**Hand-over after visit: headphones for radio kits**

The customer sells kits for crystal sets and small one-valve receivers to hobbyists and schools. Modern headphones don't work on them, so he wants a mono pair of old-style, high-impedance headphones on a headband, with an early radio look and a touch of his red. He expects 20,000 sets a year at a middle price.

What he needs:

- No battery. Clear speech and Morse on 10 mW or less, with the strongest response between 800 and 1,200 Hz.
- 4,000 ohms DC overall, within 10%. Valve sets send up to 2 mA DC through the headphones, so they must pass it. No live metal within reach of a finger.
- A 6.35 mm two-pole jack plug on at least 1.2 m of cord. A 50 N tug on the cord at an earpiece must not load the wire joints.
- Heads 145 to 155 mm across the ears, with 2 to 5 N on each ear and the earpieces lying flat. Opening them to 170 mm must not bend anything for good.
- At least 20 mm of height adjustment each side, without tools. It slides by hand at 3 to 10 N and stays put.
- Users lean over a bench. The support over the head must be able to span 60 degrees, seen from the side, yet close up narrower than an earpiece for storage.
- At most 160 g with the plug but not the cord. Each earpiece at most 65 mm across and 30 mm deep, with whatever stands on its back.
- Indoor use, including damp sheds. Surfaces that wipe clean.

The maker is a general light-goods firm: machining, presswork, wire and tube forming, die casting, plastics and rubber moulding, welding, winding, plating and painting, in house or nearby. Catalogue suppliers cover fasteners, springs, magnets, bearings and electrical parts.

---

**Four thousand ohms on a few milliwatts**

The electrical side decides the earpiece. A piezo element blocks DC, so a valve set would go dead. A moving coil would have to carry 2,000 ohms on its cone. In 0.05 mm wire that is 228 m, or 4 g of copper, and thinner wire is hard to wind without breaks. A matching transformer costs mass. So the coils stand still and an iron diaphragm moves: a magnet, two poles, a coil on each, and a thin steel disc across the tips. The magnet's steady pull also keeps the disc from answering at double the signal's frequency.

Four coils of 1,000 ohms in series give the total. At 8.76 ohm/m, each needs 114 m of 0.05 mm wire, which is 2,930 turns at a mean turn of 39 mm. Two milliamps of DC add 5,860 × 0.002 = 12 ampere-turns per earpiece, against about 91 across the two gaps (0.19 T / μ0 × 0.6 mm). That shifts the pull but doesn't overwhelm it.

The disc is 0.15 mm DC01 steel, clamped at 39 mm. The plate formula puts its first resonance at 1,000 Hz. Each pole face is 10 × 2 mm, so at 0.19 T the two pull with B²A/2μ0 = 0.6 N and bow the disc by 0.05 to 0.07 mm into a 0.30 mm gap. A 0.10 mm disc would bow 3.4 times as far, to about 0.2 mm, where the rising pull would draw it onto the poles. A 0.25 mm disc would resonate near 1,700 Hz.

**Holding a 0.30 mm gap 40,000 times a year**

Adjusting screws or shims would mean setting every earpiece by hand. I let the case set the gap instead. The poles are L-shaped, 14.2 mm tall, and their feet sit on raised seats 14.5 mm below the rim that carries the disc. One cutter skims rim and seats in one holding, and each pole tip is ground with its foot clamped as it will sit. I aim at 0.04 mm either way.

The case is compression-moulded phenolic. It insulates the terminals, and it creeps less than a thermoplastic under the cap's clamping. The cap is phenolic too. It screws on with an M44 × 1 thread and clamps the disc directly, without a gasket. Both threads are cut, the cap's in the same chucking as its disc seat. Seven 2 mm holes let the sound out. The cap is 55 mm across and the earpiece 22.5 mm deep, or 26.4 mm with the cord bushing.

The terminal screws enter from the back, so their heads are live. They lie 4.9 mm down wells of 5.6 mm, where no finger reaches.

With the cap off, live joints would lie bare, so I glue its thread. The epoxy goes on the two turns next to the case's shoulder, which the cap reaches last, so none is carried to the disc. At 2 MPa, 276 mm² of it hold 550 N at a radius of 22 mm. That is 12 N·m, against an estimated 5 from a strong hand.

**Springing over the head**

One wide band would need 97 mm of width to span 60 degrees at 93 mm above its pivots. Two narrow bands that fan about common pivots do it in 14 mm and close one inside the other.

The bands are also the spring. For a strip bow, the opening per newton is [R(πa² + 4aR + πR²/2) + 2(a³ − d³)/3]/EI, where R is the bow's radius, d runs from pivot to earpiece and a is d plus the straight leg, 30 mm on the inner band and 33 on the outer. A 14 × 1 mm strip of aluminium has EI = 83,000 N·mm². At d = 44 the inner band opens 34 mm/N and the outer 37, so together they open 18 mm/N. The caps rest 91 mm apart, so 145 mm gives 3.0 N, and about 3.4 N once the large bend is allowed for. By the formula, the extremes are 2.5 N at 145 mm with the stems fully out, and 4.1 N at 155 mm with them in. At 1.2 mm thickness the second becomes 7.1 N; at 0.8 mm the first falls to 1.3 N. Steel of equal stiffness would be 0.7 mm thick and add 20 g, which takes the set to 162 g.

I check the bands with 7.2 N, for caps pulled 190 mm apart. Each carries half, at 136 mm from the crown: 490 N·mm on 2.33 mm³, or 210 MPa. Soft 5052 would take a set there. 7075-T6, at about 500 MPa, has ample room. The strip is gauged and kept between 0.94 and 1.00 mm. The bands are pierced and blanked from it, rolled, tumbled and anodised.

Friction holds the fan. A plain rivet would go from stiff to loose within 0.1 mm of stack height, so each pivot has a stock disc spring of 12 × 4.2 × 0.4 mm, squeezed by 0.25 mm to about 160 N. A step on the post's shank sets that squeeze: the hollow end is rolled over until the disc lies on the step. The step suits two bands of 0.97 mm, the middle of their range. Set for 1.00 mm, it would lose 0.12 mm of squeeze to two thin bands. A stack 0.1 mm off still leaves an estimated 115 to 195 N. The post is turned from 5052, which is ductile enough to roll.

**Height, swivel and tilt without a screw**

A clamping screw would need a second hand and could get lost. A plain rod in a bore has no grip of its own. I bend one half-round aluminium wire into a ring round the earpiece and bring its two ends up flat to flat as a 4.5 mm stem. The loop is formed open, so the halves press outward on the post's bore with about 10 N each. Friction is then 2 × 10 × 0.3 = 6 N, against 0.5 N of earpiece weight. The same bore lets the earpiece swivel. A red ABS tip, glued over both ends, stops the stem one way, and the flare of the ring stops it the other: 22.3 mm of stroke.

The earpiece rocks on two nickel-plated steel pins, pressed into the ring and free in the case, until the cap's skirt meets the ring at 15 degrees. Spreading the bands to 155 mm turns their ends by about 17 degrees, which is too much. So I lean the post's cross hole by 6 degrees. The stems toe in at rest and splay only 11 degrees when worn.

**Bought parts and order of assembly**

I buy the magnets, wire, M2.5 screws and nuts, solder tags, disc springs, tape, cord, jack and a snap-in strain relief bushing. The bobbins are moulded nylon.

Coils are wound, taped and checked for resistance. Terminals go into the case, then the magnet, poles, bobbins and wiring. Gaps are checked and the magnet is magnetised in place. The bushing and cord follow, then the disc and the cap, with epoxy on its thread. Separately, both bands and a disc spring are stacked on each post and the post is rolled over. Each earpiece is pinned into its yoke, the stem is pinched and pushed up through the post, and the tip is glued on 1 mm above it, so that the bore sets the stem's width there.

**Check against the brief**

- No battery: met, the signal alone drives the disc.
- Resistance: met, 4,000 ohms by calculation, with every coil checked; 900 to 1,100 ohms each keeps the set within 10%. DC passes, and 2 mA heat each coil with only 4 mW.
- Speech on 10 mW: to be tested.
- Strongest response: 1,000 Hz by formula. The magnet's pull will lower it somewhat, so to be tested.
- Live metal: met at the earpieces, whose caps are glued, and with the plug pushed home; missed with the plug half drawn. The plug needs a sprung insulating sleeve that follows the jack's face as it comes out, with a handle long enough to grip behind it, or the hand would hold the sleeve back.
- Plug and cord: met, 6.35 mm and 1.5 m (at least 1.2).
- Tug: the bushing is rated at 60 N, and the elbowed one that must replace it (see earpiece size) has to match that; to be tested on the plastic-sheathed cord in the thinned case floor.
- Ear force: not shown yet, even with the strip kept between 0.94 and 1.00 mm. At 1.00 mm it is 2.5 to 4.1 N by the formula, and up to an estimated 4.7 N with the large bend. The upper margin is thin: stiffness goes with the cube of thickness, so strip 0.03 mm too thick would pass 5 N. The low end still gives 2.5 × 0.94³ = 2.1 N, which is thin too. Caps resting 3 mm too far apart would take it below 2 N, so the tolerance of that gap has to be worked out. To be tested at 145 mm with the stems out and 155 mm with them in.
- Lying flat: met, 11 to 12 degrees needed and 15 available.
- Opening to 170 mm: met. Even at 190 mm the bands see about 210 MPa. The yokes see an estimated 150 MPa from their own spring and at most 56 from the load, against a yield of 240.
- Height adjustment: met, 22.3 mm (at least 20).
- Sliding force: open with the earpiece lifted off the ear. The estimated 3 to 8 N starts right at the lower limit, so it must be measured and the loop's opening set to suit. Missed while worn. There 4.1 N at 44 mm cocks the stem in the 8 mm post, with 22 N on each edge, and sliding takes 15 to 20 N. A longer guide would cure it but put a bigger lump beside the temple. The user lifts the earpiece to adjust it. Will the customer accept that, or does he prefer the lump?
- Span: met, over 100 degrees (at least 60). Closed width: met, 14 mm (under 55).
- Mass: met as drawn, 142 g with the plug (at most 160). The plug's sleeve and longer handle and the elbowed bushings must fit in the other 18 g, and have to be added up.
- Earpiece size: met with the bushing, 55 mm across (at most 65) and 26.4 mm deep (at most 30). The cord leaves straight back and stands out further, so depth is missed with it. An elbowed bushing must lay it toward the face or the nape, within 7.5 mm of the back; the room over the ring is tight and must be tried at full tilt. Led downward, the cord would cross the ring where it tilts out 5.3 mm behind the back, and 5.3 + 3.8 = 9.1 mm is too much.
- Damp: steel parts are plated or lacquered; to be tested.
- Wiping clean: met on headband, earpieces and cord. A fabric cover on the cord would hold dirt, so it has a smooth plastic sheath, at some cost to the early radio look.
- Look: black phenolic, bright metal and red stem tips; the customer has yet to confirm his shade.
- Middle price: not costed; that must be done for 20,000 sets a year before release.

Some weak spots stay open until the customer has had his say. On heads taller than about 139 mm from ear to crown, the caps sit a little high; longer stems would reach, but press less. The stems turn without a stop, so the cord can be wound up; they need one. Pins and tips don't come off for service, and the cap does only with a strap wrench, which may break it. And about 17 N on the outer band, forced against an earpiece, will bend it.

**Not to be sold with a bare plug**

The model below doesn't have the plug's sleeve, the elbowed bushing or a stop for the stems' turning yet. The sleeve's spring, its stop and the handle's length have to be worked out, and they hold up release, since a valve set can give a shock there. The bushing, the stop, and the customer's word on the stem's guide and the weak spots, must be settled before parts are ordered.

design.py (build123d, millimetres) builds the pieces and their assembly, and ends with product, the parts list, where each made piece names the folder of its shop programs. Its other words: bodies: what moves as one, the first standing still; joins: how the copies of a body hold; joints: a tree, each at 0 in the pose drawn; holds_by: the pair that keeps a setting, or hand, or load; flexible: thin and springy; stops: copies that meet at the end of a range; cables: drawn only; order: each copy with the way it comes from, and how far; show: about six seconds of the product at work; stands: false if it is held, hung or bolted down; set: formed after fitting; slack: loose by nature, but captive; yearly: how many are made in a year; spec: the ratings, loads, sizes and flows of such a product.

FILE: design.py
"""Moving-iron radio headphones, 4,000 ohm, on a divided aluminium headband."""
from math import acos, cos, degrees, radians, sin, tan

from build123d import *


# Bands: 3.4 N on the ears when the caps are spread to 145; spread to 155, the crown is 115 to 139 above the caps' middles
BAND_W, BAND_T, BAND_HOLE = 14, 1, 5.2
BAND_MEAN = 0.97  # the strip is gauged and kept between 0.94 and 1.00, and drawn at its thickest
INNER_R, INNER_LEG = 62, 30  # inside radius; straight from the pivot to the bow
OUTER_R, OUTER_LEG = INNER_R + BAND_T, 33

# Posts, and the disc springs that give the bands their friction
POST_D, POST_L, POST_CHAMFER = 8, 10, 0.4
STEM_OFFSET = 5.5  # from the post's shoulder to its cross hole
STEM_SET = 6  # the stems toe in; the cross hole leans, and the bands' ends stay parallel to fan
ROLL_D, ROLL_H, HOLLOW_D = 5.5, 1, 2.8
SHANK_D, SPIGOT_D = 5, 4  # the bands turn on the shank; the disc is riveted on the spigot, down to the step between them
DISC_D, DISC_HOLE, DISC_T, DISC_H = 12, 4.2, 0.4, 0.8  # stock disc spring to DIN 2093, hardened and preset
DISC_SQUEEZE = 0.25  # 160 N, or 115 to 195 N if the stack is 0.1 off
GRIP = 2 * BAND_MEAN + DISC_H - DISC_SQUEEZE
DISC_DRAWN = GRIP - 2 * BAND_T + 0.2  # height of the disc as drawn, partly squeezed, its rim 0.2 into the band
SHANK_L = GRIP - DISC_T

# Yokes: one half-round wire, whose two ends make the round stem
STEM_D, STEM_GAP, STEM_TOP = 4.5, 0.5, 69.5
WIRE_H, WIRE_R = (STEM_D - STEM_GAP) / 2, 2.15  # rounder than the post's bore, so that only its crown bears there
RING_R, NECK_R = 24, 9.2  # both to the wire's flat
RING_OUT = RING_R + WIRE_H
NECK_ANGLE = degrees(acos((NECK_R + STEM_GAP / 2) / (RING_R + NECK_R)))
NECK_TOP = (RING_R + NECK_R) * sin(radians(NECK_ANGLE))
TOE_L, TOE_R, TOE_ANGLE = 3.5, 12, 2.5  # the wire's ends turn in and prop each other inside the tip, where the plated stem stays narrower than the post's bore
LEG_L = STEM_TOP - NECK_TOP - TOE_L - TOE_R * sin(radians(TOE_ANGLE))
# The free stem bulges, so that each half presses on the post's bore with about 10 N and the stem slides with 3 to 8 N; it is drawn with parallel legs, its ends 0.17 short of meeting
RING_SPRING, NECK_SPRING = 4.5, 2.5  # degrees a side that the free bends stand open
PIN_D, PIN_HEAD_D, PIN_HEAD_H, PIN_HEAD_R = 1.5, 2.2, 0.6, 0.4
PIN_L, PIN_POINT, PIN_GRIP_HOLE = 6, 0.2, 1.4
TIP_D, TIP_MOUTH_D, TIP_L, TIP_DOME, TIP_EDGE_R = 8.5, 7, 9.5, 1.3, 0.6
TIP_BORE, TIP_BORE_L, TIP_DEPTH = 4.6, 7.2, 7  # a plain bore; 90 mm2 of epoxy hold 180 N
KEY_D, KEY_DOWN = 1.4, 2.5  # a cross hole in the stem's end, in which the epoxy keys

# Earpieces: x along the tilt pins, y up the stem, z toward the ear
CAP_D, CAP_FACE, CAP_DISH, CAP_EDGE_R = 55, 19.5, 1, 2
FLANGE_EDGE, FLANGE_BACK = 16.3, 13.5
SKIRT_D, SKIRT_END = 48.4, 8.4
SOUND_D, SOUND_CIRCLE = 2, 17
CASE_D, SHOULDER, DRAFT = 45, 7.4, 1.5
BACK, FLOOR, RIM, RIM_CHAMFER, BORE_D = -3, -0.5, 15.5, 0.9, 39
THREAD_D, PITCH, RELIEF_W, RELIEF_D, CAP_RELIEF_D = 44, 1, 1.5, 42.5, 44.4  # M44 x 1, 6H/6g, the maker's own
LEAD_IN = 0.3  # in the cap's mouth; it and the thread's crests centre the diaphragm on the rim
PIN_HOLE, PIN_PLAY, PAD_X, PAD_L, PAD_W, PAD_TOP = 1.7, 0.2, 18, 3, 9, 3
PIN_SEAT = RING_OUT - PIN_L - PIN_PLAY  # the pins' points centre the case in its ring
PIN_HOLE_END = PIN_SEAT - PIN_HOLE / 2 / tan(radians(59))
DIAPHRAGM_D, DIAPHRAGM_T, CHAMBER = 42, 0.15, 0.6  # first resonance near 1,000 Hz
SEAT = RIM + DIAPHRAGM_T
CAP_RELIEF = SEAT - RELIEF_W

# Magnet system
AIR_GAP = 0.3  # within 0.04, as rim and pole seats are cut together; the magnet's pull of 0.6 N bows the diaphragm 0.05 into it
POLE_W, POLE_T, POLE_BEND_R, FOOT_L, FOOT_HOLE = 10, 2, 1.5, 13, 8.5
POLE_SEAT, POLE_SEAT_X = 1, 8.5  # height and inner edge of the raised seats under the feet
POLE_H = RIM - AIR_GAP - POLE_SEAT
MAGNET_W, MAGNET_H = 9, 4
LEDGE_TOP = POLE_SEAT + POLE_T + POLE_BEND_R  # the magnet lies above the poles' bends, wholly on their flats
RIB_L, RIB_T, RIB_H, LEDGE_W = 8, 2, 2, 2
BOBBIN_L, BOBBIN_W, BOBBIN_H, BOBBIN_R, BOBBIN_WALL, BOBBIN_PLAY = 19, 10.6, 6.4, 3, 0.8, 0.2
SLOT_W, SLOT_L = POLE_T + BOBBIN_PLAY, POLE_W + BOBBIN_PLAY
CORE_W, CORE_L = SLOT_W + 2 * BOBBIN_WALL, SLOT_L + 2 * BOBBIN_WALL
COIL_BUILD = 2.9  # 2,930 turns of 0.05 wire make 1,000 ohm
START_SLOT = 1  # in the lower flange, leads the start wire out clear of the winding
TAPE_W, TAPE_T, LEAD_D = 4.5, 0.2, 0.6  # both wire ends are soldered to stranded lead-outs, which the tape binds to the coil
SCREW_D, SCREW_HOLE, NUT_AF, NUT_H = 2.5, 2.9, 5, 2  # M2.5
SCREW_X = MAGNET_W / 2 + FOOT_HOLE
HEAD_RECESS = 2.3  # the pole screws' heads lie 0.2 under the back

# Terminals and cord
TERMINALS = [(-7, 13.5), (7, 13.5)]
PILLAR_D, PILLAR_TOP, WELL_D, WELL_TOP = 10, 7, 5.6, 4  # live screw heads lie 5 deep in wells
TAG_D, TAG_HOLE, TAG_T, TAG_W, TAG_BEND, TAG_EYE, TAG_RISE, TAG_TURN = 4.8, 2.7, 0.3, 2.5, 3.5, 5.25, 45, 25
CORD_D = 3.8
CONDUCTOR_D, CORD_Y = 1.2, -14
BUSH_HOLE, BUSH_FLATS, BUSH_PANEL = 8, 7.3, 1.6  # cut-out of the stock strain relief bushing, which holds 60 N of pull; its head takes push, its flats twist
BUSH_HEAD, BUSH_HEAD_T, BUSH_LENGTH = 11, 4.8, 12
BUSH_SEAT = FLOOR - BUSH_PANEL
PLUG_D, PLUG_L, HANDLE_D, HANDLE_L, HANDLE_BORE = 6.35, 30, 14, 36, 11  # standard 6.35 mm two-pole jack
LUG_X, LUG_L = 3, 14

INNER_ANGLE, OUTER_ANGLE = -10, 61
DROPS = (44, 46)  # from the post to the middle of an earpiece
LEANS, SWIVELS, TILTS = (0, 8), (-7, 18), (5, 1)

# Travel
POST_EDGE = POST_D / 2 + TIP_MOUTH_D / 2 * tan(radians(STEM_SET))  # along the stem, from the post's axis to where the tip lands
STROKES = [[drop + POST_EDGE - STEM_TOP + TIP_DEPTH, drop - POST_D / 2 - NECK_TOP] for drop in DROPS]  # from the tip to the neck
TILT = 15  # each way, until the cap's skirt meets the ring; the stems splay 8.5 degrees with the caps 145 apart, 11 at 155 and 14 at 165
FAN, SWINGS = [-187, 74], [[-74, 121], [-80, 116]]  # no stops: until a band and an earpiece meet
PIVOT_Z = RING_OUT + DROPS[1] * cos(radians(LEANS[1]))
SHOULDER_X = OUTER_R + BAND_T

ON_BASE = (Align.CENTER, Align.CENTER, Align.MIN)
HANGING = (Align.CENTER, Align.CENTER, Align.MAX)


def band(radius, leg):
    with BuildPart() as part:
        with BuildSketch(Plane.XZ):
            with Locations((0, leg)):
                Circle(radius + BAND_T)
                Circle(radius, mode=Mode.SUBTRACT)
                Rectangle(3 * radius, 2 * radius, align=(Align.CENTER, Align.MAX), mode=Mode.SUBTRACT)
        extrude(amount=BAND_W / 2, both=True)
        with BuildSketch(Plane.YZ.offset(radius), Plane.YZ.offset(-radius - BAND_T)):
            Rectangle(BAND_W, leg, align=(Align.CENTER, Align.MIN))
            Circle(BAND_W / 2)
            Circle(BAND_HOLE / 2, mode=Mode.SUBTRACT)
        extrude(amount=BAND_T)
    return part.part


def make_inner_band():
    return band(INNER_R, INNER_LEG)


def make_outer_band():
    return band(OUTER_R, OUTER_LEG)


CROSS_HOLE = Pos(0, 0, -STEM_OFFSET) * Rot(-STEM_SET, 0, 0)  # y up the stem


def make_post():
    with BuildPart() as post:
        Cylinder(POST_D / 2, POST_L, align=HANGING)
        chamfer(post.edges().sort_by(Axis.Z)[0], POST_CHAMFER)
        Cylinder(SHANK_D / 2, SHANK_L, align=ON_BASE)
        Cylinder(SPIGOT_D / 2, GRIP, align=ON_BASE)
        with Locations((0, 0, GRIP)):
            Cylinder(ROLL_D / 2, ROLL_H, align=ON_BASE)  # rolled over the disc spring
        with Locations((0, 0, SHANK_L)):
            Cylinder(HOLLOW_D / 2, DISC_T + ROLL_H, align=ON_BASE, mode=Mode.SUBTRACT)
        fillet(post.faces().sort_by(Axis.Z)[-1].edges(), 0.6)
        with Locations(CROSS_HOLE):
            Cylinder(STEM_D / 2, 2 * POST_D, rotation=(90, 0, 0), mode=Mode.SUBTRACT)
    return post.part


def make_disc_spring():
    with BuildPart() as disc:
        with BuildSketch(Plane.XZ):
            Polygon((DISC_D / 2, 0), (DISC_D / 2, DISC_T), (DISC_HOLE / 2, DISC_DRAWN), (DISC_HOLE / 2, DISC_DRAWN - DISC_T), align=None)
        revolve(axis=Axis.Z)
    return disc.part


def make_yoke():
    with BuildPart() as yoke:
        with BuildLine() as path:
            ring = JernArc((0, -RING_R), (1, 0), RING_R, 90 + NECK_ANGLE)
            neck = JernArc(ring @ 1, ring % 1, NECK_R, -NECK_ANGLE)
            leg = PolarLine(neck @ 1, LEG_L, 90)
            toe = JernArc(leg @ 1, leg % 1, TOE_R, TOE_ANGLE)
            PolarLine(toe @ 1, TOE_L, 90 + TOE_ANGLE)
        with BuildSketch(Plane.YZ):
            with Locations((WIRE_R - RING_OUT, 0)):
                Circle(WIRE_R)
            split(bisect_by=Plane.YZ.offset(-RING_R), keep=Keep.BOTTOM)
        sweep(path=path.line)
        mirror(about=Plane.YZ)
        Cylinder(PIN_GRIP_HOLE / 2, 3 * RING_OUT, rotation=(0, 90, 0), mode=Mode.SUBTRACT)
        with Locations((0, STEM_TOP - KEY_DOWN, 0)):
            Cylinder(KEY_D / 2, 2 * STEM_D, rotation=(0, 90, 0), mode=Mode.SUBTRACT)
    return yoke.part


def make_tilt_pin():
    with BuildPart() as pin:
        Cylinder(PIN_HEAD_D / 2, PIN_HEAD_H, align=ON_BASE)
        fillet(pin.edges().sort_by(Axis.Z)[-1], PIN_HEAD_R)
        Cylinder(PIN_D / 2, PIN_L, align=HANGING)
        chamfer(pin.edges().sort_by(Axis.Z)[0], PIN_POINT)
    return pin.part


def make_stem_tip():
    rim = TIP_L - TIP_DOME
    with BuildPart() as tip:
        with BuildSketch(Plane.XZ) as section:
            with BuildLine():
                Polyline((0, TIP_L), (0, TIP_BORE_L), (TIP_BORE / 2 - TIP_BORE_L * tan(radians(0.5)), TIP_BORE_L), (TIP_BORE / 2, 0), (TIP_MOUTH_D / 2, 0), (TIP_D / 2, rim))
                TangentArc((0, TIP_L), (TIP_D / 2, rim), tangent=(1, 0))
            make_face()
            fillet(section.vertices().group_by(Axis.Y)[0], 0.3)
            fillet(section.vertices().sort_by(Axis.X)[-1], TIP_EDGE_R)
        revolve(axis=Axis.Z)
    return tip.part


def case_moulding(seat_stock=0):
    """The case before its thread is cut and its pin holes are drilled."""
    with BuildPart() as case:
        with BuildSketch(Plane.XY.offset(SHOULDER)):
            Circle(CASE_D / 2)
        extrude(amount=BACK - SHOULDER, taper=DRAFT)
        fillet(case.edges().sort_by(Axis.Z)[0], 1.5)
        with Locations((0, 0, SHOULDER)):
            Cylinder(THREAD_D / 2, RIM - SHOULDER, align=ON_BASE)
        with BuildSketch(Plane.XY.offset(RIM)):
            Circle(BORE_D / 2)
        extrude(amount=FLOOR - RIM, taper=1, mode=Mode.SUBTRACT)
        fillet(case.faces().filter_by(Plane.XY).sort_by(Axis.Z)[1].edges(), 0.5)
        with BuildSketch(Plane.XY.offset(FLOOR)):  # terminal pillars
            with Locations(*TERMINALS):
                Circle(PILLAR_D / 2)
        extrude(amount=PILLAR_TOP - FLOOR, taper=DRAFT)
        with BuildSketch(Plane.XY.offset(FLOOR)):  # pads behind the pin holes
            with PolarLocations(PAD_X, 2):
                Rectangle(PAD_L, PAD_W, align=(Align.MIN, Align.CENTER))
        extrude(amount=PAD_TOP - FLOOR, taper=DRAFT)
        with BuildSketch(Plane.XY.offset(FLOOR)):  # seats of the poles
            with PolarLocations(POLE_SEAT_X, 2):
                Rectangle(PAD_X + PAD_L - POLE_SEAT_X, PAD_W, align=(Align.MIN, Align.CENTER))
        extrude(amount=POLE_SEAT + seat_stock - FLOOR, taper=DRAFT)
        with BuildSketch(Plane.XY.offset(FLOOR)):  # ledges under the magnet
            with PolarLocations(POLE_W / 2 - LEDGE_W, 2, start_angle=90):
                Rectangle(LEDGE_W + RIB_T, RIB_L, align=(Align.MIN, Align.CENTER))
        extrude(amount=LEDGE_TOP - FLOOR, taper=DRAFT)
        with BuildSketch(Plane.XY.offset(FLOOR)):  # ribs beside it
            with PolarLocations(POLE_W / 2, 2, start_angle=90):
                Rectangle(RIB_T, RIB_L, align=(Align.MIN, Align.CENTER))
        extrude(amount=LEDGE_TOP + RIB_H - FLOOR, taper=DRAFT)
        with BuildSketch(Plane.XY.offset(BACK)):
            with Locations(*TERMINALS):
                Circle(WELL_D / 2)
        extrude(amount=WELL_TOP - BACK, taper=1, mode=Mode.SUBTRACT)
        with Locations([(x, y, PILLAR_TOP) for x, y in TERMINALS]):
            Hole(SCREW_HOLE / 2)
        with Locations(-Plane.XY.offset(BACK)):
            with PolarLocations(SCREW_X, 2):
                CounterBoreHole(SCREW_HOLE / 2, WELL_D / 2, HEAD_RECESS, PAD_TOP - BACK)
        with BuildSketch(Plane((0, CORD_Y, BACK))):  # cut-out for the bushing, in a recess that thins the floor
            Circle(BUSH_HOLE / 2)
            Rectangle(BUSH_HOLE, BUSH_FLATS, mode=Mode.INTERSECT)
        extrude(amount=FLOOR - BACK, mode=Mode.SUBTRACT)
        with Locations((0, CORD_Y, BUSH_SEAT)):
            Cylinder(BUSH_HEAD / 2 + 0.5, BUSH_SEAT - BACK, align=HANGING, mode=Mode.SUBTRACT)
    return case.part


def make_case():
    with BuildPart() as case:
        add(case_moulding())
        chamfer(case.faces().sort_by(Axis.Z)[-1].outer_wire().edges(), RIM_CHAMFER)
        with BuildSketch(Plane.XZ):  # a relief, as the threads are cut and not moulded
            with Locations((RELIEF_D / 2, SHOULDER)):
                Rectangle(PITCH, RELIEF_W, align=Align.MIN)
        revolve(axis=Axis.Z, mode=Mode.SUBTRACT)
        with BuildSketch():  # pin hole, with the drill's point
            Polygon((CASE_D, 0), (CASE_D, PIN_HOLE / 2), (PIN_SEAT, PIN_HOLE / 2), (PIN_HOLE_END, 0), align=None)
        hole = revolve(axis=Axis.X, mode=Mode.SUBTRACT)
        mirror(hole, about=Plane.YZ, mode=Mode.SUBTRACT)
    return case.part


def make_cap():
    skirt_root = SKIRT_D / 2 + (FLANGE_BACK - SKIRT_END) * tan(radians(DRAFT))
    with BuildPart() as cap:
        with BuildSketch(Plane.XZ) as section:
            with BuildLine():
                TangentArc((0, CAP_FACE - CAP_DISH), (CAP_D / 2, CAP_FACE), tangent=(1, 0))
                Polyline((CAP_D / 2, CAP_FACE), (CAP_D / 2, FLANGE_EDGE), (skirt_root, FLANGE_BACK), (SKIRT_D / 2, SKIRT_END),
                         (THREAD_D / 2 + LEAD_IN, SKIRT_END), (THREAD_D / 2, SKIRT_END + LEAD_IN), (THREAD_D / 2, CAP_RELIEF),
                         (CAP_RELIEF_D / 2, CAP_RELIEF), (CAP_RELIEF_D / 2, SEAT),
                         (BORE_D / 2, SEAT), (BORE_D / 2 - CHAMBER, SEAT + CHAMBER), (0, SEAT + CHAMBER), (0, CAP_FACE - CAP_DISH))
            make_face()
            outside = section.vertices().sort_by(Axis.X)[-4:].sort_by(Axis.Y)
            fillet(outside[1:], CAP_EDGE_R)
            fillet(section.vertices().sort_by_distance((SKIRT_D / 2, SKIRT_END))[0], 0.6)
        revolve(axis=Axis.Z)
        with Locations((0, 0, CAP_FACE)):
            Hole(SOUND_D / 2)
            with PolarLocations(SOUND_CIRCLE / 2, 6, start_angle=90):
                Hole(SOUND_D / 2)
    return cap.part


def make_diaphragm():
    with BuildPart() as disc:
        Cylinder(DIAPHRAGM_D / 2, DIAPHRAGM_T, align=ON_BASE)
    return disc.part


def make_pole_piece():
    with BuildPart() as pole:
        with BuildSketch(Plane.XZ) as section:
            Polygon((0, 0), (FOOT_L, 0), (FOOT_L, POLE_T), (POLE_T, POLE_T), (POLE_T, POLE_H), (0, POLE_H), align=None)
            fillet(section.vertices().sort_by_distance((POLE_T, POLE_T))[0], POLE_BEND_R)
            fillet(section.vertices().sort_by_distance((0, 0))[0], POLE_BEND_R + POLE_T)
        extrude(amount=POLE_W / 2, both=True)
        with Locations((FOOT_HOLE, 0, POLE_T)):
            Hole(SCREW_HOLE / 2)
    return pole.part


def bobbin_slot(length):
    """The drafted room for the pole, from the bobbin's top down."""
    with BuildPart() as slot:
        with BuildSketch(Plane.XY.offset(BOBBIN_H / 2)):
            Rectangle(SLOT_W, SLOT_L)
        extrude(amount=-length, taper=-0.6)
    return slot.part


def make_bobbin():
    slot = bobbin_slot(BOBBIN_H)
    lean = BOBBIN_W / 2 * tan(radians(0.6))  # the flanges thin toward their edges
    with BuildPart() as bobbin:
        with BuildSketch(Plane.XZ):
            with GridLocations(0, BOBBIN_H - BOBBIN_WALL, 1, 2):
                with PolarLocations(0, 2):
                    Polygon((0, -BOBBIN_WALL / 2), (BOBBIN_W / 2, lean - BOBBIN_WALL / 2), (BOBBIN_W / 2, BOBBIN_WALL / 2 - lean), (0, BOBBIN_WALL / 2), align=None)
        extrude(amount=BOBBIN_L / 2, both=True)
        with BuildSketch():
            RectangleRounded(BOBBIN_W, BOBBIN_L, BOBBIN_R)
        extrude(amount=BOBBIN_H, both=True, mode=Mode.INTERSECT)
        with BuildSketch():
            RectangleRounded(CORE_W, CORE_L, BOBBIN_WALL)
        extrude(amount=(BOBBIN_H - BOBBIN_WALL) / 2, both=True)
        roots = bobbin.edges().filter_by(lambda e: abs(e.center().X) < CORE_W and abs(e.center().Y) < CORE_L / 2 + 1
                                         and abs(abs(e.center().Z) - BOBBIN_H / 2 + BOBBIN_WALL) < lean)
        fillet(roots, 0.3)
        add(slot, mode=Mode.SUBTRACT)
        with BuildSketch(Plane.YZ.offset(CORE_W / 2)):  # slot for the start wire
            with Locations((0, -BOBBIN_H / 2)):
                Rectangle(START_SLOT, BOBBIN_H / 2)
        extrude(amount=BOBBIN_W / 2, taper=-2, mode=Mode.SUBTRACT)
    return bobbin.part


def make_coil():
    with BuildPart() as coil:
        with BuildSketch():
            RectangleRounded(CORE_W + 2 * COIL_BUILD, CORE_L + 2 * COIL_BUILD, BOBBIN_WALL + COIL_BUILD)
            RectangleRounded(CORE_W, CORE_L, BOBBIN_WALL, mode=Mode.SUBTRACT)
        extrude(amount=BOBBIN_H / 2 - BOBBIN_WALL, both=True)
        fillet(coil.faces().filter_by(Plane.XY).edges(), 0.3)
    return coil.part


def make_coil_tape():
    with BuildPart() as tape:
        with BuildSketch():
            RectangleRounded(CORE_W + 2 * (COIL_BUILD + TAPE_T), CORE_L + 2 * (COIL_BUILD + TAPE_T), BOBBIN_WALL + COIL_BUILD + TAPE_T)
            offset(amount=-TAPE_T, mode=Mode.SUBTRACT)
        extrude(amount=TAPE_W / 2, both=True)
    return tape.part


def make_magnet():
    with BuildPart() as magnet:
        Box(MAGNET_W, POLE_W, MAGNET_H, align=ON_BASE)
    return magnet.part

def make_screw():  # ISO 7045 M2.5 x 6
    with BuildPart() as screw:
        Cylinder(2.5, 2.1, align=ON_BASE)
        fillet(screw.edges().sort_by(Axis.Z)[-1], 1.1)
        Cylinder(SCREW_D / 2, 6, align=HANGING)
        with Locations((0, 0, 2.1)), PolarLocations(0, 2, angular_range=180):
            Box(2.6, 0.6, 1.2, align=HANGING, mode=Mode.SUBTRACT)
    return screw.part


def make_nut():  # ISO 4032 M2.5
    with BuildPart() as nut:
        with BuildSketch():
            RegularPolygon(NUT_AF / 2, 6, major_radius=False, rotation=30)
            Circle(SCREW_D / 2, mode=Mode.SUBTRACT)
        extrude(amount=NUT_H)
    return nut.part


TAG_TAIL = Pos(TAG_BEND, 0, TAG_T / 2) * Rot(0, -TAG_RISE, 0)


def make_solder_tag():
    with BuildPart() as tag:
        with BuildSketch():
            Circle(TAG_D / 2)
            Rectangle(TAG_BEND, TAG_W, align=(Align.MIN, Align.CENTER))
            Circle(TAG_HOLE / 2, mode=Mode.SUBTRACT)
        extrude(amount=TAG_T)
        with BuildSketch(TAG_TAIL):
            Rectangle(TAG_EYE, TAG_W, align=(Align.MIN, Align.CENTER))
            with Locations((TAG_EYE, 0)):
                Circle(TAG_W / 2)
                Circle(0.6, mode=Mode.SUBTRACT)
        extrude(amount=TAG_T / 2, both=True)
    return tag.part

def make_cord_bushing():
    tail, corner = BUSH_LENGTH - BUSH_HEAD_T, CORD_D / 2 - 0.01
    with BuildPart() as bushing:
        Cylinder(BUSH_HOLE / 2 - 0.1, BUSH_PANEL + 0.1, align=HANGING)
        with Locations((0, 0, -tail)):
            Cone(BUSH_HOLE / 2 - 0.9, BUSH_HOLE / 2 + 0.5, tail - BUSH_PANEL - 0.1, align=ON_BASE)  # snaps behind the panel
        Box(2 * BUSH_HOLE, BUSH_FLATS - 0.2, 2 * BUSH_LENGTH, mode=Mode.INTERSECT)
        with BuildSketch():
            Circle(BUSH_HEAD / 2)
            Rectangle(BUSH_HEAD, BUSH_FLATS + 2.4, mode=Mode.INTERSECT)
        extrude(amount=BUSH_HEAD_T)
        fillet(bushing.faces().sort_by(Axis.Z)[-1].edges(), 0.8)
        with BuildSketch(Plane.XY.offset(-tail)):
            RectangleRounded(CORD_D, CORD_D, corner)
        extrude(amount=BUSH_LENGTH, mode=Mode.SUBTRACT)
        for y, z in ((0.5, -tail), (-0.5, -0.35 * tail), (0.5, 0.4 * BUSH_HEAD_T)):
            with BuildSketch(Plane.XY.offset(z)):
                with Locations((0, y)):
                    RectangleRounded(CORD_D, CORD_D, corner)
            extrude(amount=0.4 * tail, mode=Mode.SUBTRACT)  # what stays between are the ridges that bend and grip the cord
        with Locations((0, 0, -tail)):
            Box(2 * BUSH_HOLE, 0.3, tail, align=ON_BASE, mode=Mode.SUBTRACT)  # split between the halves
        Box(BUSH_HEAD, 0.3, BUSH_HEAD_T, align=(Align.MAX, Align.CENTER, Align.MIN), mode=Mode.SUBTRACT)  # the other side of the head is the hinge
    return bushing.part


def make_plug_handle():
    with BuildPart() as handle:
        Cylinder(HANDLE_D / 2, HANDLE_L, align=HANGING)
        fillet(handle.edges().sort_by(Axis.Z)[0], 2)
        CounterBoreHole(CORD_D / 2, HANDLE_BORE / 2, HANDLE_L - 2)
    return handle.part


def make_plug():
    with BuildPart() as plug:
        with BuildSketch(Plane.XZ):  # sleeve, neck and tip
            with Locations((0, PLUG_L)):
                Polygon((0, -PLUG_L), (PLUG_D / 2, -PLUG_L), (PLUG_D / 2, -8), (2.2, -6), (3, -2.5), (1, 0), (0, 0), align=None)
        revolve(axis=Axis.Z)
        Cylinder(HANDLE_BORE / 2, 6, align=HANGING)
        with PolarLocations(LUG_X, 2):  # solder lugs of tip and sleeve
            Box(0.5, 2.5, LUG_L, align=HANGING)
    return plug.part


# Places
SIDES = ("left", "right")
PIVOT = Pos(0, 0, PIVOT_Z)
POSTS = [PIVOT * Rot(lean, 0, 0) * Location(Plane((s * SHOULDER_X, 0, 0), (0, -s, 0), (-s, 0, 0))) for s, lean in zip((-1, 1), LEANS)]
STEMS = [post * CROSS_HOLE for post in POSTS]
YOKES = [stem * Pos(0, -drop, 0) * Rot(0, swivel, 0) for stem, drop, swivel in zip(STEMS, DROPS, SWIVELS)]
EARS = [yoke * Rot(-tilt, 0, 0) for yoke, tilt in zip(YOKES, TILTS)]
PAIR = [Rot(0, 0, 180), Rot(0, 0, 0)]
BOBBIN_AT = Pos((MAGNET_W + POLE_T) / 2, 0, LEDGE_TOP + MAGNET_H + BOBBIN_H / 2)
TAGS = [Pos(x, y, PILLAR_TOP) * Rot(0, 0, turn) for (x, y), turn in zip(TERMINALS, (180 + TAG_TURN, -TAG_TURN))]
FLIP = Rot(180, 0, 0)
CORD_RUNS = [[(-55, -51), (-43, -83), (-33, -130)], [(76, -28), (64, -64), (42, -108)]]
FORK = (-25, -175)  # here one core crosses from branch to branch, which puts the earpieces in series
PLUG_AT = Pos(-95, -200, HANDLE_D / 2) * Rot(0, -90, 0)  # the 1.5 m cord is drawn short

if __name__ == "__main__":
    post, disc_spring, yoke, tilt_pin, stem_tip = make_post(), make_disc_spring(), make_yoke(), make_tilt_pin(), make_stem_tip()
    case, cap, diaphragm, magnet, pole_piece = make_case(), make_cap(), make_diaphragm(), make_magnet(), make_pole_piece()
    bobbin, coil, screw, nut = make_bobbin(), make_coil(), make_screw(), make_nut()
    coil_tape, solder_tag, cord_bushing = make_coil_tape(), make_solder_tag(), make_cord_bushing()
    assembly = Compound(children=[
        PIVOT * Rot(INNER_ANGLE, 0, 0) * make_inner_band(),  # Inner band-1
        PIVOT * Rot(OUTER_ANGLE, 0, 0) * make_outer_band(),  # Outer band-1
        *[at * post for at in POSTS],  # Post
        *[at * Pos(0, 0, GRIP - DISC_DRAWN) * disc_spring for at in POSTS],  # Disc spring
        *[at * yoke for at in YOKES],  # Yoke
        *[at * half * Pos(RING_OUT, 0, 0) * Rot(0, 90, 0) * tilt_pin for at in YOKES for half in PAIR],  # Tilt pin
        *[at * Pos(0, STEM_TOP - TIP_DEPTH, 0) * Rot(-90, 0, 0) * stem_tip for at in YOKES],  # Stem tip
        *[at * case for at in EARS],  # Case
        *[at * cap for at in EARS],  # Cap
        *[at * Pos(0, 0, RIM) * diaphragm for at in EARS],  # Diaphragm
        *[at * Pos(0, 0, LEDGE_TOP) * magnet for at in EARS],  # Magnet
        *[at * half * Pos(MAGNET_W / 2, 0, POLE_SEAT) * pole_piece for at in EARS for half in PAIR],  # Pole piece
        *[at * half * BOBBIN_AT * bobbin for at in EARS for half in PAIR],  # Bobbin
        *[at * half * BOBBIN_AT * coil for at in EARS for half in PAIR],  # Coil
        *[at * half * BOBBIN_AT * coil_tape for at in EARS for half in PAIR],  # Coil tape
        *[at * half * Pos(SCREW_X, 0, BACK + HEAD_RECESS) * FLIP * screw for at in EARS for half in PAIR],  # Pole screw
        *[at * half * Pos(SCREW_X, 0, POLE_SEAT + POLE_T) * nut for at in EARS for half in PAIR],  # Pole nut
        *[at * Pos(x, y, WELL_TOP) * FLIP * screw for at in EARS for x, y in TERMINALS],  # Terminal screw
        *[at * tag * solder_tag for at in EARS for tag in TAGS],  # Solder tag
        *[at * tag * Pos(0, 0, TAG_T) * nut for at in EARS for tag in TAGS],  # Terminal nut
        *[at * Pos(0, CORD_Y, BUSH_SEAT) * FLIP * cord_bushing for at in EARS],  # Cord bushing
        PLUG_AT * make_plug(),  # Plug-1
        PLUG_AT * make_plug_handle(),  # Plug handle-1
    ])


def point(place, *xyz):
    return list((place * Pos(*xyz)).position)


def way(place, *xyz):
    return list(Vector(point(place, *xyz)) - place.position)


def one(i, *names):
    return [f"{name}-{i + 1}" for name in names]


def two(i, *names):
    return [f"{name}-{2 * i + k}" for name in names for k in (1, 2)]


def put(copies, place, *xyz, travel=30):
    return {"put": copies, "from": way(place, *xyz), "travel": travel}


def cable(d, finish, *through):
    return {"d": d, "finish": finish, "through": through}


def branch(i):
    """One branch of the Y cord; its two cores go to the tags, between which the two coils lie in series, one north and one south."""
    def at(xyz, heading):
        return [f"{SIDES[i]} earpiece", point(EARS[i], *xyz), way(EARS[i], *heading)]

    end = (0, CORD_Y, BUSH_SEAT - BUSH_HEAD_T + BUSH_LENGTH + 1)
    run = [point(EARS[i], 0, 0, -15), *CORD_RUNS[i], FORK]
    lying = [["headband", [*b, CORD_D / 2], [b[0] - a[0], b[1] - a[1], 0]] for a, b in zip(run, run[1:])]
    cables = [cable(CORD_D, "black plastic", at(end, (0, 0, -1)), at((0, CORD_Y, BUSH_SEAT - BUSH_HEAD_T), (0, 0, -1)), *lying)]
    (x, _, z), y = BOBBIN_AT.position, CORE_L / 2 + COIL_BUILD
    for s, tag in zip((-1, 1), TAGS):
        eye = point(tag * TAG_TAIL, TAG_EYE, 0, 0)
        cables += [cable(CONDUCTOR_D, "black plastic", at(end, (s, 0, 0)), at((s * (SCREW_X + 1), CORD_Y / 2, eye[2]), (0, 1, 0)), at(eye, (0, 1, 0))),
                   cable(LEAD_D, "red plastic", at(eye, (-s, 1, 0)), at((s * x, y, z), (0, -1, 0)))]
    return [*cables, cable(LEAD_D, "red plastic", at((1 - x, y, z), (1, 2, 0)), at((x - 1, y, z), (1, -2, 0)))]  # the two inner lead-outs, twisted together and soldered


def trunk():
    """From the fork to the plug, where one core goes to the tip's lug and one to the sleeve's."""
    def at(x, z):
        return ["plug", point(PLUG_AT, x, 0, z), way(PLUG_AT, 0, 0, 1)]

    end = at(0, -HANDLE_L + 10)
    return [cable(CORD_D, "black plastic", ["headband", [*FORK, CORD_D / 2], [-1, -2, 0]], at(0, -HANDLE_L), end),
            *[cable(CONDUCTOR_D, "black plastic", end, at(s * LUG_X, -LUG_L)) for s in (-1, 1)]]


def stops(i):
    side, (post, yoke, tip, cap) = SIDES[i], one(i, "Post", "Yoke", "Stem tip", "Cap")
    return [*[{"joint": f"{side} stem.slide", "at": end, "between": [stop, post]} for end, stop in zip(STROKES[i], (tip, yoke))],
            *[{"joint": f"{side} tilt", "at": end - TILTS[i], "between": [cap, yoke]} for end in (-TILT, TILT)]]


def joints(i):
    side, (post, yoke, disc) = SIDES[i], one(i, "Post", "Yoke", "Disc spring")
    return [
        {"name": f"{side} swing", "type": "hinge", "on": "headband", "moves": f"{side} post", "at": point(POSTS[i], 0, 0, 0), "axis": [1, 0, 0],
         "range": SWINGS[i], "holds_by": [disc, "Inner band-1"]},
        {"name": f"{side} stem", "type": "turn-slide", "on": f"{side} post", "moves": f"{side} yoke", "at": point(STEMS[i], 0, 0, 0), "axis": way(STEMS[i], 0, 1, 0),
         "range": STROKES[i], "holds_by": [yoke, post]},  # it turns all round, with no stop but the cord's twist
        {"name": f"{side} tilt", "type": "hinge", "on": f"{side} yoke", "moves": f"{side} earpiece", "at": point(YOKES[i], 0, 0, 0), "axis": way(YOKES[i], -1, 0, 0),
         "range": [-TILT - TILTS[i], TILT - TILTS[i]], "holds_by": "hand"},
    ]


def joins(i):
    post, disc, yoke, tip, case, magnet, bushing = one(i, "Post", "Disc spring", "Yoke", "Stem tip", "Case", "Magnet", "Cord bushing")
    poles, bobbins = two(i, "Pole piece"), two(i, "Bobbin")
    return [[post, disc, "stake"], [tip, yoke, "glue"], [bushing, case, "snap"],
            [*one(i, "Cap", "Case"), "glue"],  # epoxy on the two turns next to the case's shoulder, so that no hand unscrews the cap
            *[[pin, yoke, "press"] for pin in two(i, "Tilt pin")],
            *[[magnet, pole, "magnet"] for pole in poles],
            *[[bobbin, pole, "glue"] for bobbin, pole in zip(bobbins, poles)],  # cemented with lacquer
            *[[nut, screw, "glue"] for nut, screw in zip(two(i, "Pole nut", "Terminal nut"), two(i, "Pole screw", "Terminal screw"))],  # locked with lacquer
            *[[tape, coil, "glue"] for tape, coil in zip(two(i, "Coil tape"), two(i, "Coil"))],
            *[[coil, bobbin, "linked"] for coil, bobbin in zip(two(i, "Coil"), bobbins)]]


def build_side(i):
    side, ear, yoke, (pin_1, pin_2) = SIDES[i], EARS[i], YOKES[i], two(i, "Tilt pin")

    def inside(copies):
        return put(copies, ear, 0, 0, 1)

    def behind(copies):
        return put(copies, ear, 0, 0, -1)

    return [
        *[{"group": f"wound {bobbin}", "steps": [{"put": [bobbin]}, {"put": [coil], "in_place": "wound"}, {"put": [tape], "in_place": "wound"}]}
          for bobbin, coil, tape in zip(two(i, "Bobbin"), two(i, "Coil"), two(i, "Coil tape"))],
        {"group": f"{side} receiver", "steps": [
            {"put": one(i, "Case")}, behind(two(i, "Terminal screw")), inside(two(i, "Solder tag")), inside(two(i, "Terminal nut")),
            inside(one(i, "Magnet")), inside(two(i, "Pole piece")), behind(two(i, "Pole screw")), inside(two(i, "Pole nut")),
            *[inside([f"@wound {bobbin}"]) for bobbin in two(i, "Bobbin")],
            behind(one(i, "Cord bushing")), inside(one(i, "Diaphragm")), inside(one(i, "Cap"))]},
        {"group": f"{side} side", "steps": [
            {"put": one(i, "Yoke")}, put([f"@{side} receiver"], yoke, 0, 0, 1), put([pin_1], yoke, -1, 0, 0), put([pin_2], yoke, 1, 0, 0)]},
    ]


def fit_side(i):
    post, stem = POSTS[i], STEMS[i]
    return [put(one(i, "Disc spring"), post, 0, 0, 1, travel=10), put(one(i, "Post"), post, 0, 0, -1),
            put([f"@{SIDES[i]} side"], stem, 0, -1, 0, travel=40), put(one(i, "Stem tip"), stem, 0, 1, 0)]  # the stem goes in pinched shut; the tip is glued 1 mm above the post and cured hanging down, so that the bore sets the stem's width there


product = {
    "name": "Moving-iron radio headphones, 4,000 ohm",
    "yearly": 20000,
    "pieces": {
        "Inner band": {"folder": "inner_band", "material": "aluminium 7075-T6", "finish": "satin aluminium"},
        "Outer band": {"folder": "outer_band", "material": "aluminium 7075-T6", "finish": "satin aluminium"},
        "Disc spring": {"bought": "disc spring DIN 2093, 12 x 4.2 x 0.4, 0.8 high, 178 N at 0.3", "material": "spring steel 51CrV4", "finish": "zinc steel", "grams": 0.31, "flexible": True},
        "Post": {"folder": "post", "material": "aluminium 5052-H32", "finish": "satin aluminium", "set": True},
        "Yoke": {"folder": "yoke", "material": "aluminium 6061-T6", "finish": "chrome"},
        "Tilt pin": {"folder": "tilt_pin", "material": "bolt steel 23MnB4", "finish": "nickel"},
        "Stem tip": {"folder": "stem_tip", "material": "ABS", "finish": "#e01c1c plastic"},
        "Case": {"folder": "case", "material": "bakelite", "finish": "gloss black plastic",
                 "threads": [{"male": True, "d": THREAD_D, "pitch": PITCH, "from": [0, 0, RIM], "to": [0, 0, SHOULDER + RELIEF_W]}]},
        "Cap": {"folder": "cap", "material": "bakelite", "finish": "gloss black plastic",
                "threads": [{"male": False, "d": THREAD_D, "pitch": PITCH, "from": [0, 0, SKIRT_END], "to": [0, 0, CAP_RELIEF]}]},
        "Diaphragm": {"folder": "diaphragm", "material": "steel DC01", "finish": "dark grey paint"},
        "Pole piece": {"folder": "pole_piece", "material": "steel DC01", "finish": "zinc steel"},
        "Bobbin": {"folder": "bobbin", "material": "PA6", "finish": "white plastic"},
        "Coil": {"bought": "enamelled copper wire 0.05 mm, 114 m, 1000 ohm", "material": "copper", "finish": "copper", "grams": 2},  # only the wire is bought, and wound on the bobbin
        "Coil tape": {"bought": "self-adhesive acetate cloth tape 4.5 x 0.2", "material": "fabric", "finish": "cream fabric", "grams": 0.05},
        "Magnet": {"bought": "alnico block magnet 9 x 10 x 4, magnetised along the 9", "material": "alnico", "finish": "steel", "grams": 2.6},  # ground to order; magnetised in place, to 0.19 T in the gaps
        "Pole screw": {"bought": "ISO7045 M2.5x6", "finish": "brass"},
        "Pole nut": {"bought": "ISO4032 M2.5", "finish": "brass"},
        "Terminal screw": {"bought": "ISO7045 M2.5x6", "finish": "brass"},
        "Terminal nut": {"bought": "ISO4032 M2.5", "finish": "brass"},
        "Solder tag": {"bought": "solder tag M2.5, tail bent up 45 deg", "material": "brass, tinned", "finish": "tinned", "grams": 0.076},
        "Cord bushing": {"bought": "strain relief bushing, hole 8 x 7.3, round cord 3.8", "material": "pa6", "finish": "black plastic", "grams": 0.54},
        "Plug": {"bought": "jack plug 6.35 mm, two-pole", "material": "brass", "finish": "nickel", "grams": 8},  # drawn without its insulator and cord clamp
        "Plug handle": {"bought": "jack plug 6.35 mm, two-pole", "material": "bakelite", "finish": "black plastic", "grams": 3},
    },
    "bodies": {
        "headband": ["Inner band-1"],
        "outer band": ["Outer band-1"],
        "plug": ["Plug-1", "Plug handle-1"],
        **{f"{side} post": one(i, "Post", "Disc spring") for i, side in enumerate(SIDES)},
        **{f"{side} yoke": one(i, "Yoke", "Stem tip") + two(i, "Tilt pin") for i, side in enumerate(SIDES)},
        **{f"{side} earpiece": one(i, "Case", "Cap", "Diaphragm", "Magnet", "Cord bushing")
           + two(i, "Pole piece", "Bobbin", "Coil", "Coil tape", "Pole screw", "Pole nut", "Terminal screw", "Solder tag", "Terminal nut") for i, side in enumerate(SIDES)},
    },
    "joins": joins(0) + joins(1),
    "joints": [  # the bands also spring apart, from 91 between the caps to 190, and are taken as stiff
        {"name": "fan", "type": "hinge", "on": "headband", "moves": "outer band", "at": [0, 0, PIVOT_Z], "axis": [1, 0, 0],
         "range": FAN, "holds_by": ["Outer band-1", "Post-1"]},  # the disc springs press it on the posts' shoulders
        *joints(0), *joints(1),
        {"name": "plug on its cord", "type": "ball", "on": "headband", "moves": "plug", "at": point(PLUG_AT, 0, 0, -HANDLE_L), "axis": way(PLUG_AT, 0, 0, 1), "slack": True},
    ],
    "stops": stops(0) + stops(1),
    "cables": branch(0) + branch(1) + trunk(),
    "order": [*build_side(0), *build_side(1),
              {"put": ["Inner band-1"]}, put(["Outer band-1"], Rot(OUTER_ANGLE, 0, 0), 0, 0, 1),
              *fit_side(0), *fit_side(1), {"put": ["Plug-1", "Plug handle-1"], "from": [0, 0, 1], "travel": 20}],
    "show": [
        {"move": {"fan": INNER_ANGLE - OUTER_ANGLE}, "seconds": 1.2},
        {"move": {"fan": -OUTER_ANGLE - 2 * INNER_ANGLE}, "seconds": 0.8},
        {"move": {f"{side} stem.slide": up for side, (down, up) in zip(SIDES, STROKES)}, "seconds": 0.8},
        {"move": {f"{side} stem.slide": down for side, (down, up) in zip(SIDES, STROKES)}, "seconds": 1},
        {"move": {"left stem.turn": -40, "right stem.turn": 40}, "seconds": 0.8},
        {"move": {"left stem.turn": 0, "right stem.turn": 0, "left tilt": -18, "right tilt": -12}, "seconds": 0.8},
        {"move": {"fan": 0, "left tilt": 0, "right tilt": 0, "left stem.slide": 0, "right stem.slide": 0}, "seconds": 1},
    ],
    "stands": False,  # worn on the head
    "spec": {"grams": 142, "watts": 0.005, "loads": [{"on": f"Cap-{i + 1}", "newtons": 7.2, "way": way(POSTS[i], 0, 0, -1)} for i in (0, 1)]},  # spread to 190
}
